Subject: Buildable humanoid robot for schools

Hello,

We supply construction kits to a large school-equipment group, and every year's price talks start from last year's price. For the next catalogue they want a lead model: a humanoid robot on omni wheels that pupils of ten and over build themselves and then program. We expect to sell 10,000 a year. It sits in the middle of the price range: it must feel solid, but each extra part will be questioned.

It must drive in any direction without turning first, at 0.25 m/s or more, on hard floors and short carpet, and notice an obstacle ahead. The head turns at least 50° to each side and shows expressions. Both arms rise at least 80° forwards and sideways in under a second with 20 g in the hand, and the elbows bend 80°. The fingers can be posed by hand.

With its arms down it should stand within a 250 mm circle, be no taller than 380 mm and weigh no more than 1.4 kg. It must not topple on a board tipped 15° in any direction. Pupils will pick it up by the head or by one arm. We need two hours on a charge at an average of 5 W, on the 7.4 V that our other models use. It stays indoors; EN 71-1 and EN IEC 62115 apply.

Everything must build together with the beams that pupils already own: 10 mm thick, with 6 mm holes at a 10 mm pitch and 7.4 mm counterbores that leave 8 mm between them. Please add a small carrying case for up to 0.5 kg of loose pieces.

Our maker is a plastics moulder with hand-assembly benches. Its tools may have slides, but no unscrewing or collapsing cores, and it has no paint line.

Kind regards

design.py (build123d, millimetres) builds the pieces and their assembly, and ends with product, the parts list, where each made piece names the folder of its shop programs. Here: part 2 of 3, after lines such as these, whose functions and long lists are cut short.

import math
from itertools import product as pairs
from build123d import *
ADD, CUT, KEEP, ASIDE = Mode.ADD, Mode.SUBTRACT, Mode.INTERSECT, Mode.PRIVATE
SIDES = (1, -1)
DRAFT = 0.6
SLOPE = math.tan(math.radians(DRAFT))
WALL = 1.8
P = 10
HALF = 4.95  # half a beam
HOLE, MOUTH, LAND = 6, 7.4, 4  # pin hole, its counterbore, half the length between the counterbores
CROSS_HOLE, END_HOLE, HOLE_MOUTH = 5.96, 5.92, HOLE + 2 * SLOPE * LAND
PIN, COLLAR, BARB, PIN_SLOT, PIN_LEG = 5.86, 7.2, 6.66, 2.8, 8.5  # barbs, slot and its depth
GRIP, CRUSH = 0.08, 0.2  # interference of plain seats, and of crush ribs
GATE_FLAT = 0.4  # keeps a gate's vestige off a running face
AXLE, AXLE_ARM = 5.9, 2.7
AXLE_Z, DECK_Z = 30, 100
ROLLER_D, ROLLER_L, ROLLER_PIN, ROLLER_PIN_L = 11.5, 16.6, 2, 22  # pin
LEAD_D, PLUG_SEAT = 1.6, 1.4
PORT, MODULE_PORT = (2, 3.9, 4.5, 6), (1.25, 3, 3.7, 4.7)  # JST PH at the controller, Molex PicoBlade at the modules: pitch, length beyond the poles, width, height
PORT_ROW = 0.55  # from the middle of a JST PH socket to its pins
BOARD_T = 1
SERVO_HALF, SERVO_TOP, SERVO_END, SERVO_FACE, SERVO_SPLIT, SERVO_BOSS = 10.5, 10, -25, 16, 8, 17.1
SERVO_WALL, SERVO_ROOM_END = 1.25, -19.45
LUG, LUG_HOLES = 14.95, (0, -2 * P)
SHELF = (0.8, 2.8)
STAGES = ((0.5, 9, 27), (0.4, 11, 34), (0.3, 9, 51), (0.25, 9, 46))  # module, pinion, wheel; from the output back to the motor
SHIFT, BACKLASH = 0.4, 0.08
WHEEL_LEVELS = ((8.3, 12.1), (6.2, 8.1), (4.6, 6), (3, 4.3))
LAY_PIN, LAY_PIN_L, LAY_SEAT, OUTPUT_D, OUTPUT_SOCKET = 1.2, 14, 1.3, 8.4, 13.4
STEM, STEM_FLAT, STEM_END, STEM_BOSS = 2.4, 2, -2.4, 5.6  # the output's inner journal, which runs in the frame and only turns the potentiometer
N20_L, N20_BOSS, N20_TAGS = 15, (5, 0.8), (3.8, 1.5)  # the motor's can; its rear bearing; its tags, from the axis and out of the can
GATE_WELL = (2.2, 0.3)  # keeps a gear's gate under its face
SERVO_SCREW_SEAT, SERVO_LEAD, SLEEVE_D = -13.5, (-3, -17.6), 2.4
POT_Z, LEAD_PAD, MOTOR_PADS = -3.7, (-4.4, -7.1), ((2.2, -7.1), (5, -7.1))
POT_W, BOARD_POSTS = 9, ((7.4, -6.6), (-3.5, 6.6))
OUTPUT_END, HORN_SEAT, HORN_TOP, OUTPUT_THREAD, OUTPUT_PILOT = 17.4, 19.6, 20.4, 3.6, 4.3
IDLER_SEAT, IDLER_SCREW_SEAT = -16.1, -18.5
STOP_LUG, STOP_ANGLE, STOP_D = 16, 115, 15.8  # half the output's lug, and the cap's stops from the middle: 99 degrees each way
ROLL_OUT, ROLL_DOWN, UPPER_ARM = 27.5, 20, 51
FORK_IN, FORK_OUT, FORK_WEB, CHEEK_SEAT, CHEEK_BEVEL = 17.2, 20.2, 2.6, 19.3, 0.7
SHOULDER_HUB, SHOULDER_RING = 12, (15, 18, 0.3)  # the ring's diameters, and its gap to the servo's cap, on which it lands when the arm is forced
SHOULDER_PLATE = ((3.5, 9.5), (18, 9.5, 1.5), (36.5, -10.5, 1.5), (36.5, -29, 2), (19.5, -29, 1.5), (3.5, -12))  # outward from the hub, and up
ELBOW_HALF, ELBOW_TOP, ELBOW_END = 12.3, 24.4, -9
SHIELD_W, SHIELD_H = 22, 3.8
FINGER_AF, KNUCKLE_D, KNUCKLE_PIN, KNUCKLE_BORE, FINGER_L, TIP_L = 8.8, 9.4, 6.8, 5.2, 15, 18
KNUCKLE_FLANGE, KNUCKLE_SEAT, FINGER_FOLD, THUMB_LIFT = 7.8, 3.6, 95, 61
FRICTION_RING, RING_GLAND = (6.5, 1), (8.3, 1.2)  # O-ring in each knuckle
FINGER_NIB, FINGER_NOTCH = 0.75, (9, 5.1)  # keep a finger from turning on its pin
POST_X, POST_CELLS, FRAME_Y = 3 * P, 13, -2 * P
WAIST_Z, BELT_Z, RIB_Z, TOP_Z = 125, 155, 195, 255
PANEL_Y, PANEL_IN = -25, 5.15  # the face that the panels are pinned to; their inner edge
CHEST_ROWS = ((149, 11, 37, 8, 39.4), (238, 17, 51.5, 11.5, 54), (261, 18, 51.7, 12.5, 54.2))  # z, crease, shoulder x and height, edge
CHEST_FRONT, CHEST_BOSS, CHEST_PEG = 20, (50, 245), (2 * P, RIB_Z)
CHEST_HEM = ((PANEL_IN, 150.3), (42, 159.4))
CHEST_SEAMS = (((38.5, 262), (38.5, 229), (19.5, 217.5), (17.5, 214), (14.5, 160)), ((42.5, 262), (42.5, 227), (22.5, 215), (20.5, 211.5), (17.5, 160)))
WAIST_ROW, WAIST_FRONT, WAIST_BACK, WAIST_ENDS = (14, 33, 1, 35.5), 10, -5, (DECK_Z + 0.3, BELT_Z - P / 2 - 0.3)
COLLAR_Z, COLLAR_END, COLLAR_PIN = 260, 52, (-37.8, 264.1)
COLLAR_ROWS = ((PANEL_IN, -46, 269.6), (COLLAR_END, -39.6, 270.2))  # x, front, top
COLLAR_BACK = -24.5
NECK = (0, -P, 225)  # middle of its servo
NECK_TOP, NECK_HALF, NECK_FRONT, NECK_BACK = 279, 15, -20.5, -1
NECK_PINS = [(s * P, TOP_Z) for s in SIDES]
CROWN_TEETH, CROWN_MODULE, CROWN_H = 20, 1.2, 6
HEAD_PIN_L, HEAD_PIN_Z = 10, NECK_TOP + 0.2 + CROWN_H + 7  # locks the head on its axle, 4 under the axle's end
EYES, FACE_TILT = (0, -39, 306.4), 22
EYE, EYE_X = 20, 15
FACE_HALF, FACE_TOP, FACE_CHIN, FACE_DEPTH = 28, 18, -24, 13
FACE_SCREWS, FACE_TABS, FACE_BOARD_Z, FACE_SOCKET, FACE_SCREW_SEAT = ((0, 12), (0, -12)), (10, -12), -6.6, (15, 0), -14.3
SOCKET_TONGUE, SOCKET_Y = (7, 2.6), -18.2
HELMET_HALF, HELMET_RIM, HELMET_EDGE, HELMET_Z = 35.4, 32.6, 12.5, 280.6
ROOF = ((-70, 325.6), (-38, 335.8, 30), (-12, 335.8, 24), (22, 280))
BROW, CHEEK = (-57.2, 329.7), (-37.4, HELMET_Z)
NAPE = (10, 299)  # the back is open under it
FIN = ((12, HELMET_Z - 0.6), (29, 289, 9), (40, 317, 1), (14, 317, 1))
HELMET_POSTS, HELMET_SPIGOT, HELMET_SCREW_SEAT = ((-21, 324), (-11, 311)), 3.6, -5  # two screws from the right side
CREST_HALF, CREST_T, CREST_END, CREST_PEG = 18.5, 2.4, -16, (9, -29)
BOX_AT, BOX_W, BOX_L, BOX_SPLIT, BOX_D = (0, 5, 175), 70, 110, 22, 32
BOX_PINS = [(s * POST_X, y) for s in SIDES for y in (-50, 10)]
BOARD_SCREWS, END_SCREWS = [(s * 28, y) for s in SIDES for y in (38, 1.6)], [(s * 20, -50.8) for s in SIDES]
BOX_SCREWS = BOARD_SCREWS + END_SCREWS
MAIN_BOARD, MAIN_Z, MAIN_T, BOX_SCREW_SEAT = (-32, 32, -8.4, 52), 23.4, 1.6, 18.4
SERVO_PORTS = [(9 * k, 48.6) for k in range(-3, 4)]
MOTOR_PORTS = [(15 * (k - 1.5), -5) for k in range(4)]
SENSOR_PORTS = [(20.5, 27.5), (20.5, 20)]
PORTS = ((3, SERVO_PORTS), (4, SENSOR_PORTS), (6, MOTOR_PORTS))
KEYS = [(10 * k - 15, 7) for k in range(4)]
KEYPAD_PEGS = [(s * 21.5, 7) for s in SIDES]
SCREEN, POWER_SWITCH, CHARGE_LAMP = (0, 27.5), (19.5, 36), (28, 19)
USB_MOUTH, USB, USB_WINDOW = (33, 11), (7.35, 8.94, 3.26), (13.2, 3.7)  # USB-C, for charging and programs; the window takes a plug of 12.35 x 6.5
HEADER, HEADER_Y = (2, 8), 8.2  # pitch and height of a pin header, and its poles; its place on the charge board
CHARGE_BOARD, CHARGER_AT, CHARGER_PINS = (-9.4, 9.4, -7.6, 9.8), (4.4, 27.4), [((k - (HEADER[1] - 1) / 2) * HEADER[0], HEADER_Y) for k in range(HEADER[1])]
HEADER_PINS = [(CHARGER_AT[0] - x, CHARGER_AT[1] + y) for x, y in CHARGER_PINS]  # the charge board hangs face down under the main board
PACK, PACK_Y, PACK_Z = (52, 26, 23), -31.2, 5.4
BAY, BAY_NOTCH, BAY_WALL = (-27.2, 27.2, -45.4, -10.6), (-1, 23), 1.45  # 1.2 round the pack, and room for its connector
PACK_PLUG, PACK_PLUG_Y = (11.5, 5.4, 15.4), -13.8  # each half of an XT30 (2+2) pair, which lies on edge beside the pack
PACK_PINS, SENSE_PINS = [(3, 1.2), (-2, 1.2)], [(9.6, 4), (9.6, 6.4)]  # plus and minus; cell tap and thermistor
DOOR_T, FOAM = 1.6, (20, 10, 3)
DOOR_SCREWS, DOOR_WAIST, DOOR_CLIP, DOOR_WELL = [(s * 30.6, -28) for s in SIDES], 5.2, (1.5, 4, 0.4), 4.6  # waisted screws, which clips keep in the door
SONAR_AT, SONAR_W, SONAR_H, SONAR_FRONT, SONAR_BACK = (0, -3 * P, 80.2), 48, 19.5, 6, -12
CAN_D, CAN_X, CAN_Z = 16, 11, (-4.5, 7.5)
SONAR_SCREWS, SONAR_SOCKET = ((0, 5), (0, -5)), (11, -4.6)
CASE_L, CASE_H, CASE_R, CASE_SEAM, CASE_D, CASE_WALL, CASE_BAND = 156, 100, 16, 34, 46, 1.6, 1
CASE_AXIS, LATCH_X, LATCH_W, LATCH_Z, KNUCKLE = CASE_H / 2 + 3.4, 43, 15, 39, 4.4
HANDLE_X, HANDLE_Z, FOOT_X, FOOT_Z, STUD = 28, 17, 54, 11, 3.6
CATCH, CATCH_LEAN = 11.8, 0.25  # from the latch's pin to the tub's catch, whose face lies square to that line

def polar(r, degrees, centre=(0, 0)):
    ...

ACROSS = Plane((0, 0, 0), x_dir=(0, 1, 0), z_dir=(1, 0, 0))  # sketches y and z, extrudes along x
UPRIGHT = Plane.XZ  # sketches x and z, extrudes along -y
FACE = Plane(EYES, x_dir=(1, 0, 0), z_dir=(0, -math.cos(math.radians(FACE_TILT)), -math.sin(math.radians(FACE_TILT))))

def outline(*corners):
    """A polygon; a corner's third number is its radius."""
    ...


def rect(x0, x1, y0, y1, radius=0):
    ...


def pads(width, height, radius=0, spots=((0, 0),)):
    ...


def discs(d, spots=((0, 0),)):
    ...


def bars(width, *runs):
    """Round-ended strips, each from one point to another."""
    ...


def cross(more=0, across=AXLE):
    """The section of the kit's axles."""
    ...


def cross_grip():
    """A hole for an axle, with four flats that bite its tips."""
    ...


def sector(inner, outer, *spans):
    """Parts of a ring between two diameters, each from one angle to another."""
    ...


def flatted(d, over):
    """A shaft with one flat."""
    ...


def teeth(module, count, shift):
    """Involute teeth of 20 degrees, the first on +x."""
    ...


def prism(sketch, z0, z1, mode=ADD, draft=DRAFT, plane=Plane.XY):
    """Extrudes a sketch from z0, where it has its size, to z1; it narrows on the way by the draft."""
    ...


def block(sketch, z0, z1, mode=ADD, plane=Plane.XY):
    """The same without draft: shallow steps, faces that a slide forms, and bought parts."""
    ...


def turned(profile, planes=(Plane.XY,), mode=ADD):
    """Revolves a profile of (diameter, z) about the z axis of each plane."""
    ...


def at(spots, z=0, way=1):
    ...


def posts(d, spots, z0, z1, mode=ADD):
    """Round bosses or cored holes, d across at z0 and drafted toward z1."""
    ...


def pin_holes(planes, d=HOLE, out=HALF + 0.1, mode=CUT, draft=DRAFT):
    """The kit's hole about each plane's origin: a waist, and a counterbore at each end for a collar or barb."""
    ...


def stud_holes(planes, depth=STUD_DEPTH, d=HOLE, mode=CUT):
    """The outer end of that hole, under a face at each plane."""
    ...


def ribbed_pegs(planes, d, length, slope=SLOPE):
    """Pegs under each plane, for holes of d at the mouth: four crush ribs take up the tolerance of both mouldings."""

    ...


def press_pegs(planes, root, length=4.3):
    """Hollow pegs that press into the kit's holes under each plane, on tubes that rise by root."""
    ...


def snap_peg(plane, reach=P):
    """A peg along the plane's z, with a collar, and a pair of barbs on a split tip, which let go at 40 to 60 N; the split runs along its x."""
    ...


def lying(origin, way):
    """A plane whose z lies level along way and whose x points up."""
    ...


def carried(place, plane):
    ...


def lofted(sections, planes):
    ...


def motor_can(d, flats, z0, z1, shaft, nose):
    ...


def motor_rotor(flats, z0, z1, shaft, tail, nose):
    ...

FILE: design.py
def output_blank():
    """It runs in the cap and, on its stem, in the frame, 12 apart."""
    (module, _, count), (low, high) = STAGES[0], WHEEL_LEVELS[0]
    with BuildPart() as gear:
        block(teeth(module, count, -SHIFT), low, high)
        turned([(OUTPUT_D - 0.05, high), (OUTPUT_D - 0.15, OUTPUT_END - 0.2), (OUTPUT_D - 0.5, OUTPUT_END)])
        turned([(STEM, low), (STEM, STEM_END + 0.3), (STEM - 0.5, STEM_END)])
        block(rect(-P, P, STEM_FLAT - STEM / 2, P), STEM_END, SHELF[0] - 0.1, CUT)
        block(sector(10.8, STOP_D, (90 - STOP_LUG, 90 + STOP_LUG)) & rect(-P, P, 0, STOP_D / 2 - GATE_FLAT), high, high + 2.4)  # meets the end stops
        block(cross(-GRIP / 2), OUTPUT_SOCKET, OUTPUT_END, CUT)
        turned([(AXLE - 0.3, OUTPUT_END - 0.5), (AXLE + 0.7, OUTPUT_END)], mode=CUT)
    return gear.part


def make_output_gear():
    thread, pilot = OUTPUT_SOCKET - OUTPUT_THREAD, OUTPUT_SOCKET - OUTPUT_PILOT
    with BuildPart() as gear:
        add(output_blank())
        turned([(2, OUTPUT_SOCKET), (2, thread), (1.6, thread), (1.6, pilot)], mode=CUT)  # M2
    return gear.part


def gear_gate(k):
    return 0.3 * STAGES[k][0] * STAGES[k][2], 0


def compound_gear(k, bore):
    """The wheel of stage k under the pinion of the stage before."""
    (low, high), top = WHEEL_LEVELS[k], WHEEL_LEVELS[k - 1][1] + (0.2 if k != 2 else 0.1)
    with BuildPart() as gear:
        block(teeth(STAGES[k][0], STAGES[k][2], -SHIFT), low, high)
        block(teeth(STAGES[k - 1][0], STAGES[k - 1][1], SHIFT), high, min(top, WHEEL_LEVELS[k - 2][0] - 0.1) if k > 1 else top)
        block(discs(bore + 0.06), 0, SERVO_FACE, CUT)
        block(discs(GATE_WELL[0], [gear_gate(k)]), low, low + GATE_WELL[1], CUT)
    return gear.part


def make_third_gear():
    return compound_gear(1, LAY_PIN)


def make_second_gear():
    return compound_gear(2, STEM)


def make_first_gear():
    return compound_gear(3, LAY_PIN)


def make_motor_pinion():
    with BuildPart() as pinion:
        block(teeth(STAGES[3][0], STAGES[3][1], SHIFT) - discs(1), WHEEL_LEVELS[3][0] - 0.2, WHEEL_LEVELS[3][1] + 0.6)
    return pinion.part


def make_servo_motor_can():
    rear = SHELF[0] - N20_L
    with BuildPart() as can:
        add(motor_can(12, 10, rear, SHELF[0], 1, 4))
        block(discs(N20_BOSS[0]) - discs(1.04), rear, rear - N20_BOSS[1])
        block(pads(0.4, 1.5, 0, [(s * N20_TAGS[0], 0) for s in SIDES]), rear, rear - N20_TAGS[1])
    return can.part


def make_servo_motor_rotor():
    return motor_rotor(10, SHELF[0] - N20_L, SHELF[0], 1, SHELF[0] - N20_L - N20_BOSS[1] + 0.1, WHEEL_LEVELS[3][1] + 0.6)


POT_LEGS = [(k * 2.5, 3.4) for k in (-1, 0, 1)]


def make_potentiometer_body():
    with BuildPart() as pot:
        block(pads(POT_W, POT_W, 1), POT_Z, SHELF[0])
        block(discs(0.7, POT_LEGS), POT_Z - 1.8, POT_Z)
        turned([(6.4, POT_Z + 0.7), (6.4, -0.8), (4.2, -0.8), (4.2, 5)], mode=CUT)
    return pot.part


def make_potentiometer_shaft():
    """A hollow rotor that floats in its body and so takes no load; it grips the stem's flat, so that the feedback has no play."""
    with BuildPart() as shaft:
        turned([(6, POT_Z + 0.95), (6, -1), (3.8, -1), (3.8, SHELF[0] - 0.3)])
        block(flatted(STEM, STEM_FLAT - GRIP / 2), POT_Z, SHELF[0], CUT)
    return shaft.part


def make_servo_board():
    with BuildPart() as board:
        block(outline((-8.8, -8.8), (8.8, -8.8), (8.8, 4.6), (5.2, 4.6, 0.6), (5.2, 8.3), (-5.2, 8.3), (-5.2, 4.6, 0.6), (-8.8, 4.6)), 0, BOARD_T)
        block(discs(0.8, POT_LEGS), -1, 2, CUT)
    return board.part


def make_horn():
    """Keys a bracket to a servo's output, with wider arms in the softer bracket; its screw clamps the bracket on the shaft's end."""
    step = OUTPUT_END + 0.1
    with BuildPart() as horn:
        prism(cross(-GRIP / 2), step, OUTPUT_SOCKET + 0.3, draft=0.5)
        block(cross(0, COLLAR), step, HORN_SEAT)
        block(discs(COLLAR), HORN_SEAT, HORN_TOP)
        turned([(4.5, HORN_TOP), (2.2, HORN_TOP - 1.15), (2.15, OUTPUT_SOCKET)], mode=CUT)
    return horn.part


def make_idler():
    """Screwed to a servo's back; the bracket's rear cheek turns on it."""
    flange = -CHEEK_SEAT - 0.2
    with BuildPart() as idler:
        turned([(HOLE - 0.5, IDLER_SEAT), (HOLE - 0.04, IDLER_SEAT - 0.2), (HOLE - 0.04, flange), (COLLAR, flange), (COLLAR, flange - 0.8)])
        turned([(2.2, IDLER_SEAT), (2.2, IDLER_SCREW_SEAT), (4, IDLER_SCREW_SEAT), (4, flange - 1)], mode=CUT)
        block(rect(COLLAR / 2 - GATE_FLAT, P, -P, P), flange, flange - 1, CUT)
    return idler.part


def make_lead_sleeve():
    """The strain relief that is moulded on a servo's lead; its flange lies between cap and motor."""
    inner = SERVO_WALL - SERVO_FACE
    with BuildPart() as sleeve:
        turned([(SLEEVE_D + 0.9, inner + 0.45), (SLEEVE_D + 0.9, inner), (SLEEVE_D, inner), (SLEEVE_D, -SERVO_FACE), (SLEEVE_D - 0.3, -SERVO_FACE - 0.6)])
        block(discs(LEAD_D), inner + 1, -SERVO_FACE - 1, CUT)
    return sleeve.part


def port_outline(kind, poles, more=0, spots=((0, 0),)):
    pitch, ends, width, _ = kind
    return pads((poles - 1) * pitch + ends + more, width + more, 0.5, spots)


def port_pins(poles, spots=((0, 0),)):
    return [(x + (k - (poles - 1) / 2) * PORT[0], y + PORT_ROW) for x, y in spots for k in range(poles)]


def plug_section(kind, poles, more=0):
    """A blade with a key rib on one side."""
    return port_outline(kind, poles, more - 1.2) + pads((poles - 1) * kind[0] + more, 1.2, 0, [(0, 0.6 - kind[2] / 2)])


def socket(kind, poles):
    with BuildPart() as header:
        block(port_outline(kind, poles), 0, kind[3])
        block(plug_section(kind, poles, 0.08), PLUG_SEAT, kind[3], CUT)
        if kind == PORT:
            block(discs(0.65, port_pins(poles)), 0, -3.4)
    return header.part


def plug(kind, poles, grip):
    top = kind[3] + grip
    with BuildPart() as housing:
        block(plug_section(kind, poles), PLUG_SEAT, top)
        block(port_outline(kind, poles), kind[3] + 0.1, top)
        block(pads((poles - 1) * kind[0] + 1, kind[2] + 1.2, 0.4), top - 1.2, top)  # a ridge for finger and thumb
    return housing.part


def e_clip(groove, outside, thick):
    with BuildPart() as clip:
        block(discs(outside) - discs(groove) - rect(0, outside, -0.4 * groove, 0.4 * groove), 0, thick)
    return clip.part


def dowel(d, length):
    with BuildPart() as pin:
        turned([(0.8 * d, 0), (d, 0.1 * d), (d, length - 0.1 * d), (0.8 * d, length)])
    return pin.part


def countersunk_screw(d, length):
    with BuildPart() as screw:
        turned([(0.8 * d, -length), (d, 0.1 * d - length), (d, -0.625 * d), (2.25 * d, 0)])
        block(outline(*[polar(0.375 * d, 60 * k) for k in range(6)]), 0, -0.4 * d, CUT)
    return screw.part


def captive_screw(d, length):
    """A pan head on a shank that is waisted above its thread."""
    with BuildPart() as screw:
        turned([(0.75 * d, -length), (d, 0.12 * d - length), (d, -DOOR_WAIST), (DOOR_CLIP[0], -DOOR_WAIST), (DOOR_CLIP[0], 0), (2 * d, 0), (2 * d, 0.36 * d), (1.2 * d, 0.8 * d)])
        block(pads(d, 0.25 * d) + pads(0.25 * d, d), 0.3 * d, d, CUT)
    return screw.part


def make_insert():
    with BuildPart() as insert:
        block(discs(3) - discs(2), 0, -3)
    return insert.part


def make_friction_ring():
    with BuildPart() as ring:
        Torus(sum(FRICTION_RING) / 2, FRICTION_RING[1] / 2)
    return ring.part


def tapping_screw(d, length):
    with BuildPart() as screw:
        turned([(0.2 * d, -length), (d, 0.8 * d - length), (d, 0), (1.9 * d, 0), (1.9 * d, 0.48 * d), (1.3 * d, 0.83 * d)])
        block(pads(d, 0.25 * d) + pads(0.25 * d, d), 0.35 * d, d, CUT)
    return screw.part


# ---------------------------------------------------------------- arms


def cheek_holes(planes, section, seat=CHEEK_SEAT, deep=FORK_OUT + 0.1):
    """Counterbored holes; each plane lies in the middle of the servo."""
    for plane in planes:
        block(section, FORK_IN - 0.5, seat, CUT, plane)
        prism(discs(MOUTH), seat, deep, CUT, -DRAFT, plane)


def horn_hole(plane, deep=FORK_OUT + 0.1):
    cheek_holes([plane], cross(-GRIP, COLLAR), HORN_SEAT, deep)


def fork_holes(axis, spare):
    """For the horn in front and the idler behind, and a spare cross hole in each cheek."""
    front, rear = fork_planes(*axis)
    horn_hole(front)
    cheek_holes([rear], discs(HOLE + 0.16))
    cheek_holes(fork_planes(*spare), cross(-GRIP))


def fork_blank(side, top):
    """A U with bevelled cheeks, from its side view; top: z of the web's outer face."""
    with BuildPart() as fork:
        block(side, -FORK_OUT, FORK_OUT, plane=ACROSS)
        chamfer([edge for face in fork.faces().filter_by(Axis.X) for edge in face.edges()], CHEEK_BEVEL)
        block(rect(-FORK_OUT, FORK_OUT, top - 50, top, 2), -50, 50, KEEP, UPRIGHT)
        prism(pads(2 * FORK_IN, 100), top - FORK_WEB, -50, CUT, -DRAFT)
    return fork.part


def fork_planes(y, z):
    return [lying((0, y, z), (s, 0, 0)) for s in SIDES]


def make_shoulder_bracket_left():
    """z points at the servo that swings it, from the face of its hub."""
    web, (inner, outer, gap) = -SHOULDER_PLATE[0][0], SHOULDER_RING
    with BuildPart() as fork:
        add(fork_blank(outline(*[(y, -out, *r) for out, y, *r in SHOULDER_PLATE]), web))
        posts(SHOULDER_HUB, [(0, 0)], web - 1, 0)
        prism(discs(outer) - discs(inner), web - 1, OUTPUT_END - SERVO_FACE - gap)
        horn_hole(at([(0, 0)], OUTPUT_END, -1)[0], 25)
        fork_holes((-ROLL_DOWN, -ROLL_OUT), (0, -12.5))
    return fork.part


def make_elbow_bracket():
    """z points up the arm from the elbow's axis."""
    top = UPPER_ARM + SERVO_END
    spots = [(s * P, 0) for s in SIDES]
    with BuildPart() as fork:
        add(fork_blank(outline((-ELBOW_HALF, ELBOW_END, 2), (ELBOW_HALF, ELBOW_END, 2), (ELBOW_HALF, ELBOW_TOP), (-ELBOW_HALF, ELBOW_TOP)), ELBOW_TOP))
        turned([(9.2, top - 9), (9.32, ELBOW_TOP - 1), (9.3, top - 0.05)], at(spots))
        pin_holes(at(spots, top - P / 2))
        fork_holes((0, 0), (0, 15))
    return fork.part


def make_arm_shield():
    def plan(inset):
        w, top, low = SHIELD_W / 2 - inset, SERVO_TOP - inset, SERVO_END + inset
        return outline((-w, top - 4, 1), (4 - w, top, 1), (w - 4, top, 1), (w, top - 4, 1), (w, low + 4, 1), (w - 4, low, 1), (4 - w, low, 1), (-w, low + 4, 1))

    with BuildPart() as shield:
        block(plan(0), 0, SHIELD_H - 1.6)
        add(lofted([plan(0), plan(1.6)], [Plane.XY.offset(SHIELD_H - 1.6), Plane.XY.offset(SHIELD_H)]))
        block(plan(1.6) + discs(8, [(0, y) for y in LUG_HOLES]), 0, SHIELD_H - WALL, CUT)
        for s in SIDES:
            block(outline((s * 5.5, -14), (s * 5.5, -1), (s * 8.6, 2.5), (s * 8.6, -17.5)), SHIELD_H - 0.4, P, CUT)
        press_pegs(at([(0, y) for y in LUG_HOLES]), SHIELD_H - 1.2, 4.2)
    return shield.part


def octagon():
    with BuildSketch() as sketch:
        RegularPolygon(FINGER_AF / 2, 8, major_radius=False, rotation=22.5)
    return sketch.sketch


def knuckle_pin(z, more=0):
    """The knuckle bush's diameter at z, and z."""
    return KNUCKLE_PIN + 2 * SLOPE * z + more, z


def make_finger_base():
    """Its socket takes a pin from the palm. The knuckle is the origin."""
    half = FINGER_AF / 2
    with BuildPart() as link:
        block(octagon(), 0.05 - FINGER_L, -5.1, plane=ACROSS)
        block(octagon() - pads(P, MOUTH + 0.1), 0.05 - FINGER_L, 0.05 - FINGER_L - FINGER_NIB, plane=ACROSS)
        prism(discs(KNUCKLE_D) + rect(-6.5, 0, -2.9, 2.9), 0, -half + 0.02)
        turned([knuckle_pin(0.1, -GRIP), knuckle_pin(-half, -GRIP)], mode=CUT)
        stud_holes([lying((0.05 - FINGER_L, 0, 0), (-1, 0, 0))], P - 0.05, END_HOLE)
        for s in SIDES:
            prism(pads(1.6, 4.4, 0, [(P - FINGER_L - 0.25, 0)]), s * 5, 0, CUT)
    return link.part


def make_knuckle_bush():
    """Welded into the finger's base; the tip turns on it against the friction of an O-ring."""
    half = FINGER_AF / 2
    with BuildPart() as bush:
        turned([knuckle_pin(-half, -0.5), knuckle_pin(0.3 - half), knuckle_pin(KNUCKLE_SEAT), (KNUCKLE_FLANGE, KNUCKLE_SEAT), (KNUCKLE_FLANGE, half)])
        turned([(KNUCKLE_BORE + 0.1, half), (KNUCKLE_BORE - 0.1, -half)], mode=CUT)
        block(rect(KNUCKLE_FLANGE / 2 - GATE_FLAT, P, -P, P), KNUCKLE_SEAT, half, CUT)
    return bush.part


def make_finger_tip():
    half = FINGER_AF / 2
    with BuildPart() as link:
        block(octagon(), 5.1, TIP_L - 3.6, plane=ACROSS)
        prism(discs(KNUCKLE_D) + rect(0, 6.5, -2.9, 2.9), 0.05, half - 0.02)
        turned([(6, TIP_L - 4), (5.4, TIP_L - 2), (7, TIP_L - 1.2), (7, TIP_L - 0.5), (6.2, TIP_L)], [ACROSS])
        seat = KNUCKLE_SEAT - 0.15
        turned([(RING_GLAND[0], 0), RING_GLAND, knuckle_pin(RING_GLAND[1], 0.2), knuckle_pin(seat, 0.2), (KNUCKLE_FLANGE + 0.2, seat), (KNUCKLE_FLANGE + 0.2, half)], mode=CUT)
        turned([(3.4, TIP_L + 0.1), (3.15, 7)], [ACROSS], CUT)
    return link.part


# ---------------------------------------------------------------- panels: x as on the robot, y its height, z forward from the frames


def panel_section(crease, shoulder, height, edge, front, back, wall=0.0):
    """A flat beside the middle beam, a bow to the shoulder and a return; with wall, the room behind them."""
    low, bow = back - bool(wall), (front + height) / 2 + 0.055 * (shoulder - crease)
    with BuildSketch() as sketch:
        with BuildLine():
            Polyline((shoulder - 0.7 * wall, height - 0.9 * wall), (edge - wall, low), (PANEL_IN + wall, low), (PANEL_IN + wall + 0.25, front - wall), (crease, front - wall))
            ThreePointArc((crease, front - wall), ((crease + shoulder) / 2 - 0.3 * wall, bow - wall), (shoulder - 0.7 * wall, height - 0.9 * wall))
        make_face()
    return sketch.sketch


def chest_body(wall=0.0, sunk=0.0):
    rows = [(z + (2 * k - 2) * bool(wall), *row) for k, (z, *row) in enumerate(CHEST_ROWS)]
    return lofted([panel_section(*row[1:], CHEST_FRONT, 0.05, wall) for row in rows], [Plane((0, row[0], -sunk), x_dir=(1, 0, 0), z_dir=(0, -1, 0)) for row in rows])


def waist_body(wall=0.0, sunk=0.0):
    return block(Pos(0, -sunk) * panel_section(*WAIST_ROW, WAIST_FRONT, WAIST_BACK, wall), -BELT_Z, -DECK_Z + 5, ASIDE, UPRIGHT)[0]


def seam(points):
    """A line 0.6 wide through the points."""
    return outline(*[(x - 0.3, y + 0.15) for x, y in points], *[(x + 0.3, y - 0.15) for x, y in points[::-1]])


def chest_trim(mode):
    (x0, z0), (x1, z1) = CHEST_HEM
    return prism(outline((x0 - 4, z0 - 1), (x1, z1), (70, z1), (70, COLLAR_Z - 0.1), (x0 - 4, COLLAR_Z - 0.1)), 0, 25, mode)


def waist_trim(mode):
    return prism(rect(0, 50, *WAIST_ENDS), WAIST_BACK, 15, mode)


def panel_peg(spot, root, skin):
    """A press peg whose tube runs on into the bowed skin."""
    add(posts(8.4 + 2 * SLOPE * 25, [spot], 25.05, root - 0.5, ASIDE)[0] & skin)
    press_pegs(at([spot], 0.05), root)


def make_chest_panel_left():
    with BuildPart() as panel:
        add(chest_body())
        posts(11.4, [CHEST_BOSS], 0.05, 12.9)
        add(chest_body(WALL).cut(*posts(11.2, [CHEST_BOSS], 14, -2, ASIDE)), mode=CUT)
        chest_trim(KEEP)
        for line in CHEST_SEAMS:
            add(block(seam(line), 5, 25, ASIDE)[0] - chest_body(sunk=0.35), mode=CUT)
        block(outline((0, 236), (10.6, 238), (10.6, 262), (0, 262)), CHEST_FRONT - 0.8, 25, CUT)
        block(rect(0, 12, NECK[2] - 2 * P, 270), -1, P + 0.2, CUT)  # clears the neck servo
        panel_peg(CHEST_PEG, 16, chest_body(sunk=0.9))
        pin_holes(at([CHEST_BOSS], P / 2), out=4.2)
        turned([(MOUTH + 0.2, 20), (MOUTH, P - 0.9)], at([CHEST_BOSS]), CUT)
        block(discs(MOUTH, [CHEST_BOSS]), -1, 0.9, CUT)
    return panel.part


def make_waist_panel_left():
    low, high = WAIST_ENDS
    with BuildPart() as panel:
        add(waist_body())
        add(waist_body(WALL), mode=CUT)
        waist_trim(KEEP)
        block(rect(0, 26, 0, 200), -P, 0.05, CUT)
        posts(9.5, [(P + 0.1, WAIST_Z)], WAIST_FRONT - 1, 0.05)
        for z, s in ((high, 1), (low, -1)):  # scoops beside the middle beam
            block(outline((0, z + s), (9.3, z + s), (9.3, z - s * 13.5), (0, z - s * 10)), WAIST_FRONT - 0.8, 15, CUT)
        for dx in (0, 2.6):
            add(block(seam([(14.3 + dx, high + 1), (14.3 + dx, 141), (17 + dx, 137), (17 + dx, 113), (14.3 + dx, 109), (14.3 + dx, low - 1)]), 2, 15, ASIDE)[0] - waist_body(sunk=0.35), mode=CUT)
        panel_peg((2 * P, WAIST_Z), 5.4, waist_body(sunk=0.9))
        pin_holes(at([(P, WAIST_Z)], P / 2))
    return panel.part


def collar_body(wall=0.0):
    """x and y as on the robot, z its height."""
    sections, planes = [], []
    for (x, front, top), way in zip(COLLAR_ROWS, (-1, 1)):
        low, back = COLLAR_Z - bool(wall), COLLAR_BACK + 2 * bool(wall)
        sections.append(outline((front + wall, low), (front + wall + 0.8, top - wall - 1.4, 7.4 - wall), (back, top - wall), (back, low)))
        planes.append(ACROSS.offset(x + way * bool(wall)))
    return lofted(sections, planes)


def make_collar_left():
    with BuildPart() as collar:
        add(collar_body())
        add(collar_body(1.6) - prism(rect(0, 9, -60, -32.8), COLLAR_Z + P, COLLAR_Z - 2, ASIDE)[0], mode=CUT)
        press_pegs(at([(k * P, -3 * P) for k in (1, 2)], COLLAR_Z), 8.3)
        turned([(HOLE + 0.09, 5), (HOLE, 9.1)], [ACROSS.shift_origin((0, *COLLAR_PIN))], CUT)
    return collar.part


def mirrored(piece, about=Plane.YZ):
    with BuildPart() as other:
        add(piece)
        mirror(about=about, mode=Mode.REPLACE)
    return other.part


def make_shoulder_bracket_right():
    return mirrored(make_shoulder_bracket_left())


def make_chest_panel_right():
    return mirrored(make_chest_panel_left())


def make_waist_panel_right():
    return mirrored(make_waist_panel_left())


def make_collar_right():
    return mirrored(make_collar_left())


# ---------------------------------------------------------------- neck and head


def neck_plane(height):
    return Plane((0, height, -NECK[1]), z_dir=(0, 1, 0))


def make_neck_block():
    """Upper bearing of the neck axle; y is its height, z points forward from the robot's middle."""
    skirt, low = -FRAME_Y - HALF - 0.05, TOP_Z - HALF
    with BuildPart() as neck:
        block(rect(-NECK_HALF, NECK_HALF, low, NECK_TOP, 0.8), -NECK_BACK, -NECK_FRONT)
        prism(rect(-NECK_HALF, NECK_HALF, low, NECK_TOP, 0.8), -NECK_BACK, -NECK_FRONT, KEEP)
        prism(rect(-20, 20, low - 5, COLLAR_Z + 0.1), skirt, 30, CUT, -DRAFT)
        prism(rect(WALL - NECK_HALF, NECK_HALF - WALL, low + 2.2, NECK_TOP - 2.6, 0.8), -NECK_BACK, skirt - 1.5, CUT)
        prism(rect(WALL - NECK_HALF + 0.2, NECK_HALF - WALL - 0.2, COLLAR_Z + 2, NECK_TOP - 2.8, 0.8), skirt - 2, -NECK_FRONT - WALL, CUT)
        posts(9.2, NECK_PINS, skirt - 1, skirt - 2 * HALF)
        pin_holes(at(NECK_PINS, skirt - HALF))
        posts(MOUTH + 0.12, NECK_PINS, -NECK_BACK, skirt - 2 * HALF, CUT)
        turned([(HOLE + 0.1, -40), (HOLE + 0.1, 0.1)], [neck_plane(NECK_TOP)], CUT)
    return neck.part


def make_neck_gear():
    """The kit's bevel gear, here the head's turntable."""
    base = teeth(CROWN_MODULE, CROWN_TEETH, 0)
    tip = CROWN_MODULE * (CROWN_TEETH + 2)
    with BuildPart() as gear:
        block(discs(tip + 0.2), 0, 1.6)
        add(lofted([base, teeth(0.8 * CROWN_MODULE, CROWN_TEETH, 0)], [Plane.XY.offset(1.6), Plane.XY.offset(CROWN_H)]))
        prism(discs(15) - discs(9.4), 0, CROWN_H - WALL, CUT)
        block(discs(8.6), 0, -0.2)  # stands on the neck block and bears the head
        prism(cross_grip(), CROWN_H, -0.3, CUT, -DRAFT)
    return gear.part


def face_outline(inset=0.0):
    w, top, chin = FACE_HALF - inset, FACE_TOP - inset, FACE_CHIN + inset
    return outline((-w, chin), (w, chin), (w, top, 7 - inset), (-w, top, 7 - inset))


def face_side(inset=0.0):
    """Seen from the side, the chin curves back."""
    return outline((FACE_CHIN + inset + 0.2, -inset, 8 - inset), (30, -inset), (30, -20), (FACE_CHIN + inset - 0.05, -20))


EYE_SPOTS = [(s * EYE_X, 0) for s in SIDES]


def make_face_shell():
    with BuildPart() as shell:
        prism(face_outline(), -FACE_DEPTH, 0)
        block(face_side(), -40, 40, KEEP, ACROSS)
        add(prism(face_outline(1.6), -FACE_DEPTH, 0, ASIDE)[0] & block(face_side(2), -40, 40, ASIDE, ACROSS)[0], mode=CUT)
        block(pads(EYE + 0.4, EYE + 0.4, 0.4, EYE_SPOTS), -3, 1, CUT)
        block(pads(EYE + 1.8, EYE + 1.8, 0.8, EYE_SPOTS), -0.5, 1, CUT)
        posts(5, FACE_SCREWS, -1.5, FACE_BOARD_Z)
        posts(1.6, FACE_SCREWS, FACE_BOARD_Z, -1.8, CUT)
    return shell.part


MATRIX_PINS = [((k - 3.5) * 2.54, s * 7.62) for s in (-1, 1) for k in range(8)]


def make_led_matrix():
    with BuildPart() as matrix:
        block(pads(EYE, EYE), FACE_BOARD_Z, -0.6)
        block(discs(1.9, [((i - 3.5) * EYE / 8, (j - 3.5) * EYE / 8) for i in range(8) for j in range(8)]), -0.9, 0, CUT)
        block(discs(0.7, MATRIX_PINS), FACE_BOARD_Z - 2, FACE_BOARD_Z)
    return matrix.part


def make_face_board():
    with BuildPart() as board:
        block(pads(52, 30, 5), 0, BOARD_T)
        block(discs(2.2, FACE_SCREWS) + discs(0.8, [(x + eye, y) for eye, _ in EYE_SPOTS for x, y in MATRIX_PINS]), -1, 2, CUT)
    return board.part


def make_head_socket():
    """Welded ultrasonically into the face's back, it keys the head to the neck axle; x and y are the robot's y and z."""
    y, low, (tongue, height) = NECK[1], NECK_TOP + 0.2 + CROWN_H, SOCKET_TONGUE
    back, tip = -FACE_DEPTH - WALL, -FACE_DEPTH + 4.4
    side = [(y + 4.8, low, 1), (y + 4.8, low + 12.6, 1), on_side(-14.9, back), on_side(FACE_CHIN, back), (on_side(FACE_CHIN, back)[0], low)]
    with BuildPart() as key:
        for s in SIDES:
            prism(outline(*side), 0, s * (HEAD_PIN_L / 2 + 0.1))
            prism(outline(*[on_side(SOCKET_Y + t * (height + GRIP) / 2, z) for t, z in ((1, back - 1), (1, tip), (-1, tip), (-1, back - 1))]), 0, s * (tongue + GRIP) / 2)
        prism(cross_grip(), 11, -0.1, CUT, -DRAFT, lying((y, low, 0), (0, 1, 0)))
        block(discs(LAY_PIN - GRIP / 4, [(y, HEAD_PIN_Z)]), -P, P, CUT)
    return key.part


def make_face_back():
    """Closes the face, and carries the helmet on four tabs."""
    inner, outer, slot = -FACE_DEPTH, -FACE_DEPTH - WALL, [(0, SOCKET_Y)]
    with BuildPart() as back:
        block(face_outline() + pads(2 * FACE_HALF + 8.6, 5, 0.8, [(0, y) for y in FACE_TABS]), outer, inner)
        block(face_outline(1.75) - face_outline(2.9) - pads(100, 20, 0, [(0, FACE_CHIN)]), inner, inner + 1.2)
        prism(pads(SOCKET_TONGUE[0] + 3, SOCKET_TONGUE[1] + 3, 1, slot), inner, inner + 4.4)
        prism(pads(*(v + 0.05 for v in SOCKET_TONGUE), 0, slot), outer, inner + 4.5, CUT, 0.5)
        posts(5, FACE_SCREWS, inner - 0.5, FACE_BOARD_Z - BOARD_T)
        posts(2.3, FACE_SCREWS, outer - 0.1, FACE_BOARD_Z, CUT)
        block(discs(4.1, FACE_SCREWS), outer - 1, FACE_SCREW_SEAT, CUT)
        block(port_outline(MODULE_PORT, 4, 0.8, [FACE_SOCKET]), outer - 1, inner + 1, CUT)
    return back.part


def on_side(y, z):
    """A point of the face's side view, on the robot's."""
    p = FACE.from_local_coords((0, y, z))
    return p.Y, p.Z


def roof_line(lower=0.0):
    """The helmet's crown, seen from the side, or a line that much under it."""
    shape = outline(*ROOF, (ROOF[-1][0], 260), (ROOF[0][0], 260))
    return shape if not lower else Face(shape.face().outer_wire().offset_2d(-lower, kind=Kind.INTERSECTION))


def dome(wall=0.0):
    """In the helmet's coordinates x and y are the robot's y and z, and z points to its left."""
    with BuildPart() as body:
        prism(roof_line(wall), -2, HELMET_HALF - wall, draft=1)
        fillet([e for e in body.faces().sort_by(Axis.Z)[-1].edges() if e.center().Y > 300], HELMET_EDGE - wall)
    return body.part


def jaw(front, under, radius):
    """The line of rim and cheek, moved back by front and up by under."""
    lean = math.tan(math.radians(FACE_TILT))
    return outline((BROW[0] + front - 20 * lean, BROW[1] + 20), (CHEEK[0] + front - under * lean, CHEEK[1] + under, radius), (60, CHEEK[1] + under), (60, BROW[1] + 20))


def flank(wall=0.0):
    """Bevels the helmet's side toward rim and cheek."""
    if wall:
        rows = ((-3, -22, -9, 24), (HELMET_RIM - 4.2, -21, -8, 23), (HELMET_HALF - wall + 0.1, 21, 11, 8))
    else:
        rows = ((-3, -0.8, -0.6, 17), (HELMET_RIM, 0, 0, 16), (HELMET_HALF + 0.1, 21, 11, 8))
    return lofted([jaw(*row[1:]) for row in rows], [Plane.XY.offset(row[0]) for row in rows])


def visor(more=0.0):
    """The funnel from the rim down to the face."""
    rows = ((12, 30.5, 28.2, 8.5), (-0.6, FACE_HALF + 0.2, FACE_TOP + 0.3, 7))
    sections = [outline((-4, -50), (w + more, -50), (w + more, top + more, r), (-4, top + 0.9 + more)) for _, w, top, r in rows]
    return lofted(sections, [carried(ACROSS.location.inverse(), FACE.offset(row[0])) for row in rows])


def fin_outline():
    return outline((-60, HELMET_Z - 1), *FIN, (NAPE[0] + 0.8, NAPE[1] + WALL, 1), (-60, NAPE[1] + WALL))


def helmet_half():
    (y, z), low = NAPE, HELMET_Z - 2 * P
    with BuildPart() as half:
        add(dome() & block(rect(-100, 100, z + 0.5, 400), -9, 40, ASIDE)[0])
        prism(fin_outline(), HELMET_HALF, -2, draft=-DRAFT)
        add(flank(), mode=KEEP)
        block(pads(300, 900), -9, 0, CUT)
        behind = outline(on_side(60, 0.2), on_side(30, 0.2), on_side(30, 10.2), on_side(21.4, 0.2), on_side(-60, 0.2), (y, low), (y, 350))
        add(dome(2) & flank(2) & prism(behind, -2, 40, ASIDE)[0], mode=CUT)
        add(flank(2) & prism(outline((-8, low), (70, low), (70, 330), (y, 330), (y, z), (-8, z)), -1, HELMET_HALF - 2, ASIDE)[0], mode=CUT)
        add(visor(), mode=CUT)
        block(outline((15, 315.6), (41, 315.6), (40.6, 314.6), (14.6, 314.6)), HELMET_HALF - 0.6, 40, CUT)
        add(block(seam([(-3, HELMET_Z - 1), (3, 292)]), 20, 40, ASIDE)[0] - Pos(0, 0, -0.3) * flank(), mode=CUT)
        for tab in FACE_TABS:
            plane = Plane((*on_side(tab, -FACE_DEPTH - WALL / 2), 0), x_dir=(*polar(1, FACE_TILT), 0), z_dir=(0, 0, 1))
            prism(pads(4.4, 8, 1), HELMET_HALF - 1.6, FACE_HALF + 0.2, plane=plane)
            prism(pads(WALL - GRIP / 2, 5 - GRIP / 2), FACE_HALF + 4.6, FACE_HALF, CUT, -DRAFT, plane)
        turned([(4, 330), (4, 340)], [lying((CREST_PEG[1], 0, CREST_PEG[0]), (0, 1, 0))], CUT)
    return half.part


def make_helmet_left():
    with BuildPart() as half:
        add(helmet_half())
        posts(5.6, HELMET_POSTS, HELMET_HALF - 1.7, 0)
        turned([(HELMET_SPIGOT + 0.1, 0), (HELMET_SPIGOT + 0.1, 1.4), (1.66, 1.4), (1.52, 8)], at(HELMET_POSTS), CUT)
    return half.part


def make_helmet_right():
    with BuildPart() as half:
        add(mirrored(helmet_half(), Plane.XY))
        posts(6.6, HELMET_POSTS, 1.7 - HELMET_HALF, 0)
        turned([(HELMET_SPIGOT, 0), (HELMET_SPIGOT, 0.9), (HELMET_SPIGOT - 0.5, 1.2)], at(HELMET_POSTS))
        turned([(4.7, -HELMET_HALF - 0.5), (4.05, HELMET_SCREW_SEAT), (2.2, HELMET_SCREW_SEAT), (2.35, 1.3)], at(HELMET_POSTS), CUT)
    return half.part


def make_crest():
    """x, y and z as on the robot."""
    with BuildPart() as crest:
        block(roof_line(-CREST_T) - roof_line(-0.02), -20, 20, plane=ACROSS)
        block(outline((-CREST_HALF, BROW[0] - 0.6, 1), (CREST_HALF, BROW[0] - 0.6, 1), (CREST_HALF, CREST_END, 5), (-CREST_HALF, CREST_END, 5)), 325, 345, KEEP)
        block(pads(5, 5, 1, [(0, CREST_PEG[1])]), ROOF[1][1] - 1, ROOF[1][1] + 0.7, CUT)  # hides the helmet's gates
        ribbed_pegs(at([(s * CREST_PEG[0], CREST_PEG[1]) for s in SIDES], ROOF[1][1] + 1), 4, 3.8, 0)
    return crest.part


# ---------------------------------------------------------------- controller


def box_outline(inset=0.0):
    return pads(BOX_W - 2 * inset, BOX_L - 2 * inset, 3 - inset / 2)


def box_side_planes(s):
    return [Plane((s * BOX_W / 2, BOX_PINS[0][1], z), z_dir=(s, 0, 0)) for z in (P / 2, 1.5 * P)]


def box_side_holes(s, mode=CUT):
    """Sockets for stud pins, and between them a window for the barbs of the pin from the post."""
    planes = box_side_planes(s)
    holes = stud_holes(planes, d=CROSS_HOLE, mode=ASIDE)
    holes += prism(pads(1.7, 7.4), 0.1, -6, ASIDE, 0.5, lying((s * BOX_W / 2, BOX_PINS[0][1], P - 0.2), (s, 0, 0)))
    return holes if mode == ASIDE else add(holes, mode=mode)

def usb_window(way, mode=CUT):
    """Half of it lies in each shell."""
    (x, y), (wide, deep) = USB_MOUTH, USB_WINDOW
    return prism(rect(x - 1.5, BOX_W / 2 + 1, y - wide / 2, y + wide / 2), BOX_SPLIT, BOX_SPLIT + way * deep, mode, 3)


def make_controller_front():
    with BuildPart() as shell:
        prism(box_outline(), BOX_SPLIT, 0.05)
        prism(box_outline(1.4), BOX_SPLIT, 2, CUT)
        prism(Sketch([rect(x * 0.85, x * 1.14, y - 4.4, y + 4.4, 0.5).face() for x, y in BOX_PINS]), 1, P - 1)
        prism(Sketch([rect(x * 0.97, x * 1.14, y - 4.4, y + 4.4, 0.5).face() for x, y in BOX_PINS[::2]]), 1, 2 * P - 0.7)
        prism(pads(4, 4, 0, [(x, y + 3.6) for x, y in BOARD_SCREWS[1::2]]), 1, P - 1)
        posts(7.2, BOARD_SCREWS, 1, BOX_SPLIT - 0.3)
        block(discs(5.4, BOARD_SCREWS), BOX_SPLIT - 1, MAIN_Z)
        posts(7.2, END_SCREWS, 1, BOX_SPLIT)
        prism(pads(1.3, PACK[1] - 4, 0, [(x, PACK_Y) for x in (-16, 0, 16)]), 1, PACK_Z)
        prism(pads(5, PACK_PLUG[1] + 2.6, 0, [(4.5, PACK_PLUG_Y)]), 1, PACK_Z + 7)  # a fork that grips the pack's connector
        prism(pads(6, PACK_PLUG[1] - GRIP, 0, [(4.5, PACK_PLUG_Y)]), 2, PACK_Z + 8, CUT, -DRAFT)
        prism(pads(1.3, PACK_PLUG[1], 0, [(4.5, PACK_PLUG_Y)]), 1, PACK_Z)
        posts(4.8, BOX_SCREWS, 0, BOX_SCREW_SEAT, CUT)
        block(discs(2.2, BOX_SCREWS), BOX_SCREW_SEAT, BOX_D, CUT)
        turned([(MOUTH, 0), (MOUTH, 1), (HOLE + 0.16, 1), (HOLE, P - 0.9)], at(BOX_PINS), CUT)
        for s in SIDES:
            box_side_holes(s)
        usb_window(-1)
    return shell.part


def port_windows():
    """One for each row of sockets, and one for each sensor's."""
    rows = [rect(ports[0][0] - half, ports[-1][0] + half, ports[0][1] - 2.65, ports[0][1] + 2.65, 0.8) for half, ports in ((4.35, SERVO_PORTS), (7.35, MOTOR_PORTS))]
    return port_outline(PORT, 4, 0.8, SENSOR_PORTS) + rows


def bay_outline(more=0.0):
    x0, x1, y0, y1 = BAY
    return rect(x0 - more, x1 + more, y0 - more, y1 + more, 0.6 + more / 2)


def door_outline(more=0.0):
    return bay_outline(1.35 + more) + bars(6 + 2 * more, DOOR_SCREWS)


def make_controller_back():
    inner, top, well = BOX_D - WALL, MAIN_Z + MAIN_T, BOX_D - DOOR_WAIST
    with BuildPart() as shell:
        prism(box_outline(), BOX_SPLIT, BOX_D)
        fillet(shell.faces().sort_by(Axis.Z)[-1].edges(), 1.5)
        prism(box_outline(2.7), BOX_SPLIT, inner, CUT)
        block(box_outline(1.5) - box_outline(2.7) - pads(8, 8, 0, END_SCREWS) - pads(8, USB_WINDOW[0], 0, [USB_MOUTH]), BOX_SPLIT - 1.4, BOX_SPLIT)
        prism(bay_outline(2 * BAY_WALL), inner + 0.5, inner - 2)
        prism(bay_outline(BAY_WALL), inner - 1, PACK_Z + 4)
        prism(pads(6, DOOR_WELL + 2.8, 0, DOOR_SCREWS), inner + 0.5, BOX_SPLIT + 0.2)
        posts(5.4, BOARD_SCREWS, inner + 0.5, top)
        posts(5.4, END_SCREWS, inner + 0.5, BOX_SPLIT)
        turned([(2, inner + 0.5), (2, inner - 1.6), (1.4, inner - 2)], at(KEYPAD_PEGS))
        prism(bay_outline(), BOX_D, PACK_Z, CUT)
        block(door_outline(0.15), BOX_D - DOOR_T, BOX_D + 1, CUT)
        prism(rect(*BAY_NOTCH, BAY[3] - 2, BAY[3] + 3), PACK_Z, MAIN_Z + 1, CUT)  # for the pack's wires
        posts(1.6, BOX_SCREWS, BOX_SPLIT - 0.1, inner + 0.8, CUT)
        turned([(DOOR_WELL + 0.1, BOX_D), (DOOR_WELL, well), (2.98, well), (2.9, well - 3.5)], at(DOOR_SCREWS), CUT)
        block(port_windows() + pads(23, 13, 1, [SCREEN]) + pads(9.4, 5, 0.6, [POWER_SWITCH]) + discs(7, KEYS) + discs(2, [CHARGE_LAMP]), inner - 2.1, BOX_D + 1, CUT)
        usb_window(1)
    return shell.part


def make_battery_door():
    with BuildPart() as door:
        block(door_outline() & rect(-BOX_W, BOX_W, BAY[2] - 1.35 + GATE_FLAT, 0), BOX_D - DOOR_T, BOX_D)
        block(discs(2.2, DOOR_SCREWS), 0, BOX_D, CUT)
    return door.part


def make_keypad():
    inner = BOX_D - WALL
    with BuildPart() as pad:
        block(pads(48, 8.6, 2, [(0, KEYS[0][1])]), inner - 1, inner)
        turned([(2.6, MAIN_Z + MAIN_T + 2.25), (3, inner - 1), (6.6, inner - 1), (6.5, BOX_D + 0.6), (5.4, BOX_D + 1)], at(KEYS))
        block(discs(2 - GRIP, KEYPAD_PEGS), 0, BOX_D, CUT)
    return pad.part


SCREEN_PINS = [(SCREEN[0] + (k - 1.5) * 2.54, SCREEN[1] + 12) for k in range(4)]


def make_screen():
    """A 0.96 inch OLED module on its pin header."""
    top = MAIN_Z + MAIN_T
    with BuildPart() as screen:
        block(pads(27, 27, 1.5, [SCREEN]), top + 2.5, top + 3.6)
        block(pads(26, 17, 0, [SCREEN]), top + 3.6, top + 5.1)
        block(pads(10, 2.5, 0, [(SCREEN[0], SCREEN_PINS[0][1])]), top, top + 2.5)
        block(discs(0.9, SCREEN_PINS), MAIN_Z - 1, top)
    return screen.part


def make_main_board():
    with BuildPart() as board:
        block(rect(*MAIN_BOARD, 2), 0, MAIN_T)
        block(discs(2.2, BOARD_SCREWS) + discs(1.6, PACK_PINS) + discs(1, SCREEN_PINS + SENSE_PINS) + discs(0.8, HEADER_PINS), -1, 2, CUT)
        block(discs(0.75, [spot for poles, ports in PORTS for spot in port_pins(poles, ports)]), -1, 2, CUT)
    return board.part


def make_charge_board():
    with BuildPart() as board:
        block(rect(*CHARGE_BOARD, 1), 0, BOARD_T)
        block(discs(0.8, CHARGER_PINS), -1, 2, CUT)
    return board.part


def make_pin_header():
    pitch, poles = HEADER
    with BuildPart() as header:
        block(pads(poles * pitch, pitch, 0, [(0, HEADER_Y)]), 0, -pitch)
        block(discs(0.7, CHARGER_PINS), BOARD_T + 1, -pitch - MAIN_T - 1)
    return header.part


def pack_connector(x0, x1, less=0.0, mode=ADD):
    """The section of an XT30 (2+2), keyed by two bevels."""
    y, low, high = PACK_PLUG[1] / 2 - less, PACK_Z + less, PACK_Z + PACK_PLUG[2] - less
    block(Pos(PACK_PLUG_Y, 0) * outline((-y, low), (y, low), (y, high - 1.4), (y - 1.4, high), (1.4 - y, high), (-y, high - 1.4)), x0, x1, mode, ACROSS)


def make_pack_socket():
    """On four wires from the main board, long enough to lift it out of the bay."""
    with BuildPart() as header:
        pack_connector(0, PACK_PLUG[0])
        pack_connector(0, 5.4, 0.6, CUT)
    return header.part


def make_pack_plug():
    with BuildPart() as housing:
        pack_connector(-PACK_PLUG[0], 0)
        pack_connector(0, 5.2, 0.64)
    return housing.part


def make_usb_socket():
    """Under the main board, with its mouth toward the robot's right."""
    (x, y), (long, wide, high) = USB_MOUTH, USB
    middle = [(y, MAIN_Z - high / 2)]
    with BuildPart() as receptacle:
        block(pads(wide, high, 1.2, middle), x - long, x, plane=ACROSS)
        block(pads(8.34, 2.56, 1.2, middle), x - 6.2, x, CUT, ACROSS)
        block(pads(6.69, 0.7, 0, middle), x - 6.2, x - 1.75, plane=ACROSS)
    return receptacle.part


def make_foam_pad():
    with BuildPart() as pad:
        block(pads(*FOAM[:2], 1), 0, FOAM[2])
    return pad.part


def make_battery_pack():
    with BuildPart() as pack:
        block(pads(PACK[0], PACK[1], 0, [(0, PACK_Y)]), PACK_Z, PACK_Z + PACK[2])
        fillet(pack.edges().filter_by(Axis.X), 2)
    return pack.part


# ---------------------------------------------------------------- ultrasonic sensor

CAN_SPOTS = [(s * CAN_X, 0) for s in SIDES]
CAN_LEGS = [(s * 5, 0) for s in SIDES]


def make_sonar_case():
    with BuildPart() as case:
        prism(pads(SONAR_W, SONAR_H, 4), 0, SONAR_FRONT)
        fillet(case.faces().sort_by(Axis.Z)[-1].edges(), 1)
        prism(pads(SONAR_W, SONAR_H, 4), 0, SONAR_BACK)
        for s in SIDES:
            snap_peg(lying((s * P, DECK_Z - P - SONAR_AT[2], 0), (0, 1, 0)))
            turned([(COLLAR, -0.6), (COLLAR, 0.1)], [lying((s * P, SONAR_H / 2, 0), (0, 1, 0))])
        prism(pads(SONAR_W - 2.8, SONAR_H - 2.8, 2.6), SONAR_BACK, SONAR_FRONT - WALL, CUT)
        prism(pads(4.6, SONAR_H - 2), SONAR_FRONT - 1, CAN_Z[0])
        posts(1.6, SONAR_SCREWS, CAN_Z[0], SONAR_FRONT - 2.5, CUT)
        prism(pads(2.2, 5, 0.5), CAN_Z[0], SONAR_FRONT - WALL, CUT)
        block(discs(CAN_D + 0.15, CAN_SPOTS), SONAR_FRONT - 2.5, P, CUT)
        block(pads(8, 11), SONAR_FRONT - 0.3, P, CUT)
    return case.part


def make_sonar_lid():
    with BuildPart() as lid:
        block(pads(SONAR_W - 0.25, SONAR_H - 0.25, 3.9), SONAR_BACK - 1.6, SONAR_BACK)
        block(pads(SONAR_W - 3, SONAR_H - 3, 2.5) - pads(SONAR_W - 5.2, SONAR_H - 5.2, 1.4) - pads(10, 8, 0, [SONAR_SOCKET]), SONAR_BACK, SONAR_BACK + 1.2)
        posts(5.6, SONAR_SCREWS, SONAR_BACK - 0.5, CAN_Z[0] - BOARD_T)
        posts(2.3, SONAR_SCREWS, SONAR_BACK - 1.7, CAN_Z[0], CUT)
        block(discs(4.1, SONAR_SCREWS), SONAR_BACK - 2, SONAR_BACK, CUT)
        block(port_outline(MODULE_PORT, 4, 0.8, [SONAR_SOCKET]), SONAR_BACK - 2, SONAR_BACK + 0.5, CUT)
    return lid.part


def make_ultrasonic_transducer():
    with BuildPart() as can:
        turned([(CAN_D, CAN_Z[0]), (CAN_D, CAN_Z[1] - 0.3), (CAN_D - 0.6, CAN_Z[1])])
        turned([(13.2, CAN_Z[1] + 1), (13.2, 1), (7, 1), (2, -0.5)], mode=CUT)
        block(discs(0.9, CAN_LEGS), CAN_Z[0] - 2, CAN_Z[0])
    return can.part


def make_sonar_board():
    with BuildPart() as board:
        block(pads(44, 15.8, 2.4), 0, BOARD_T)
        block(discs(2.2, SONAR_SCREWS) + discs(1, [(can + x, 0) for can, _ in CAN_SPOTS for x, _ in CAN_LEGS]), -1, 2, CUT)
    return board.part


# ---------------------------------------------------------------- carrying case


def case_tray(floor, more, edge, wall):
    """A solid from the seam to its floor, or the room inside that much wall."""
    way = math.copysign(1, floor - CASE_SEAM)
    tray = prism(pads(CASE_L + 2 * (more - wall), CASE_H + 2 * (more - wall), CASE_R + more - wall), CASE_SEAM, floor - way * wall, ASIDE, 1)[0]
    return tray.fillet(edge - wall, tray.faces().sort_by(Axis.Z)[-(way > 0)].edges())


def case_shell(floor, more, edge):
    with BuildPart() as shell:
        for wall, mode in ((0, ADD), (CASE_WALL, CUT)):
            add(case_tray(floor, more, edge, wall), mode=mode)
    return shell.part


def case_lugs(y, z, root, spans, bore):
    """Lugs round a hinge pin at y and z, each over a span of x; they run out into the wall at z = root."""
    wall = math.copysign(CASE_H / 2 - 0.4, y)
    shape = discs(KNUCKLE, [(y, z)]) + outline((wall, z), (y + math.copysign(KNUCKLE / 2 - 0.3, y), z + math.copysign(1, root - z)), (wall, root))
    for s, (x0, x1) in pairs(SIDES, spans):
        add(block(shape + rect(wall, y, z, z + math.copysign(1, root - z)), s * (LATCH_X + x0 - 1), s * (LATCH_X + x1 + 1), ASIDE, ACROSS)[0] & prism(rect(s * (LATCH_X + x0), s * (LATCH_X + x1), -P * P, P * P), z + math.copysign(2.3, z - root), root, ASIDE)[0])
        block(discs(bore, [(y, z)]), s * (LATCH_X + x0 - 1), s * (LATCH_X + x1 + 1), CUT, ACROSS)


OUTER_LUGS = [(s * (LATCH_W / 2 + 0.2), s * ROLLER_PIN_L / 2) for s in SIDES]


def tub_ribs():
    """A pair in the middle of each wall, and two in each corner."""
    x, y = CASE_L / 2 - CASE_R, CASE_H / 2 - CASE_R
    roots = [(s * x, t * 3, 90 - 90 * s) for s, t in pairs(SIDES, SIDES)] + [(t * 3, s * y, 90 * s) for s, t in pairs(SIDES, SIDES)]
    roots += [(s * x, t * y, t * (90 - s * lean)) for s, t, lean in pairs(SIDES, SIDES, (20, 70))]
    return Sketch([(Pos(a, b) * Rot(0, 0, turn) * rect(CASE_R - 5, CASE_R - 1.4, -0.45, 0.45)).face() for a, b, turn in roots])


def make_case_tub():
    panel = (CASE_L - 2 * CASE_R, CASE_H - 2 * CASE_R)
    tray = case_tray(0, 0, 7, CASE_WALL / 2)
    with BuildPart() as tub:
        add(case_shell(0, 0, 7))
        block(pads(CASE_L + 2 * CASE_BAND, CASE_H + 2 * CASE_BAND, CASE_R + CASE_BAND) - pads(CASE_L - 2, CASE_H - 2, CASE_R - 1), CASE_SEAM - 2.5, CASE_SEAM)
        block(pads(*panel, 3), -1, 0.5, CUT)
        add([rib & tray for rib in prism(tub_ribs(), CASE_SEAM - 5, 0, ASIDE, -DRAFT)])
        turned([(5.6, 0.8), (5.6, 0), (4.4, -1), (2, -1.6)], at([(s * (panel[0] / 2 + 1), t * (panel[1] / 2 + 1)) for s, t in pairs(SIDES, SIDES)]))
        case_lugs(-CASE_AXIS, CASE_SEAM, CASE_SEAM - 7, [sorted(span) for span in OUTER_LUGS], ROLLER_PIN - GRIP / 2)
        y, z = CASE_H / 2, LATCH_Z - CATCH
        catch = outline((y - 1, CASE_SEAM), (y + 1.7, CASE_SEAM), (y + 1.6, z), (y - 1, z + 2.6 * CATCH_LEAN))
        for s in SIDES:
            add(block(catch, 0, s * CASE_L, ASIDE, ACROSS)[0] & prism(pads(LATCH_W - 1, 2 * CASE_H, 0, [(s * LATCH_X, 0)]), CASE_SEAM, z - 1, ASIDE)[0])
            block(discs(STUD, [(s * HANDLE_X, HANDLE_Z)]), -CASE_H, 0, CUT, UPRIGHT)
            block(discs(STUD, [(s * FOOT_X + t * 5, FOOT_Z) for t in SIDES]), 0, CASE_H, CUT, UPRIGHT)
    return tub.part


def make_case_lid():
    with BuildPart() as lid:
        add(case_shell(CASE_D, CASE_BAND, 6))
        case_lugs(-CASE_AXIS, CASE_SEAM, CASE_SEAM + 6, [(-LATCH_W / 2, LATCH_W / 2)], ROLLER_PIN - GRIP)  # turns stiffly on its pins
        case_lugs(CASE_AXIS, LATCH_Z, CASE_SEAM, [sorted(span) for span in OUTER_LUGS], ROLLER_PIN - GRIP / 2)
    return lid.part


def make_case_latch():
    """Turns stiffly about z on its pin and hooks behind the tub's catch; x points to the tub's floor."""
    hook, low = CATCH + 0.2, CASE_H / 2 + 0.1 - CASE_AXIS
    with BuildPart() as latch:
        for s in SIDES:
            prism(discs(KNUCKLE) + outline((0, -1.6), (hook, -1.6), (hook + (low + 1.6) * CATCH_LEAN, low), (hook + 1.2, low), (hook + 1.7, -1), (15.4, -1, 0.6), (15.4, 0.8, 0.6), (0.6, 2)), 0, s * LATCH_W / 2)
            posts(ROLLER_PIN + 0.1, [(0, 0)], s * LATCH_W / 2, 0, CUT)
    return latch.part


def case_studs(spots, z):
    """Mushroom studs that snap through the tub's wall, which leans back by its draft at z."""
    y = CASE_H / 2 - (CASE_SEAM - z) * math.tan(math.radians(1))
    turned([(STUD, 1), (STUD, -CASE_WALL - 0.2), (STUD + 1.2, -CASE_WALL - 0.2), (STUD - 1, -CASE_WALL - 2.2)], [lying((x, y + 0.1, 0), (0, 1, 0)) for x in spots])
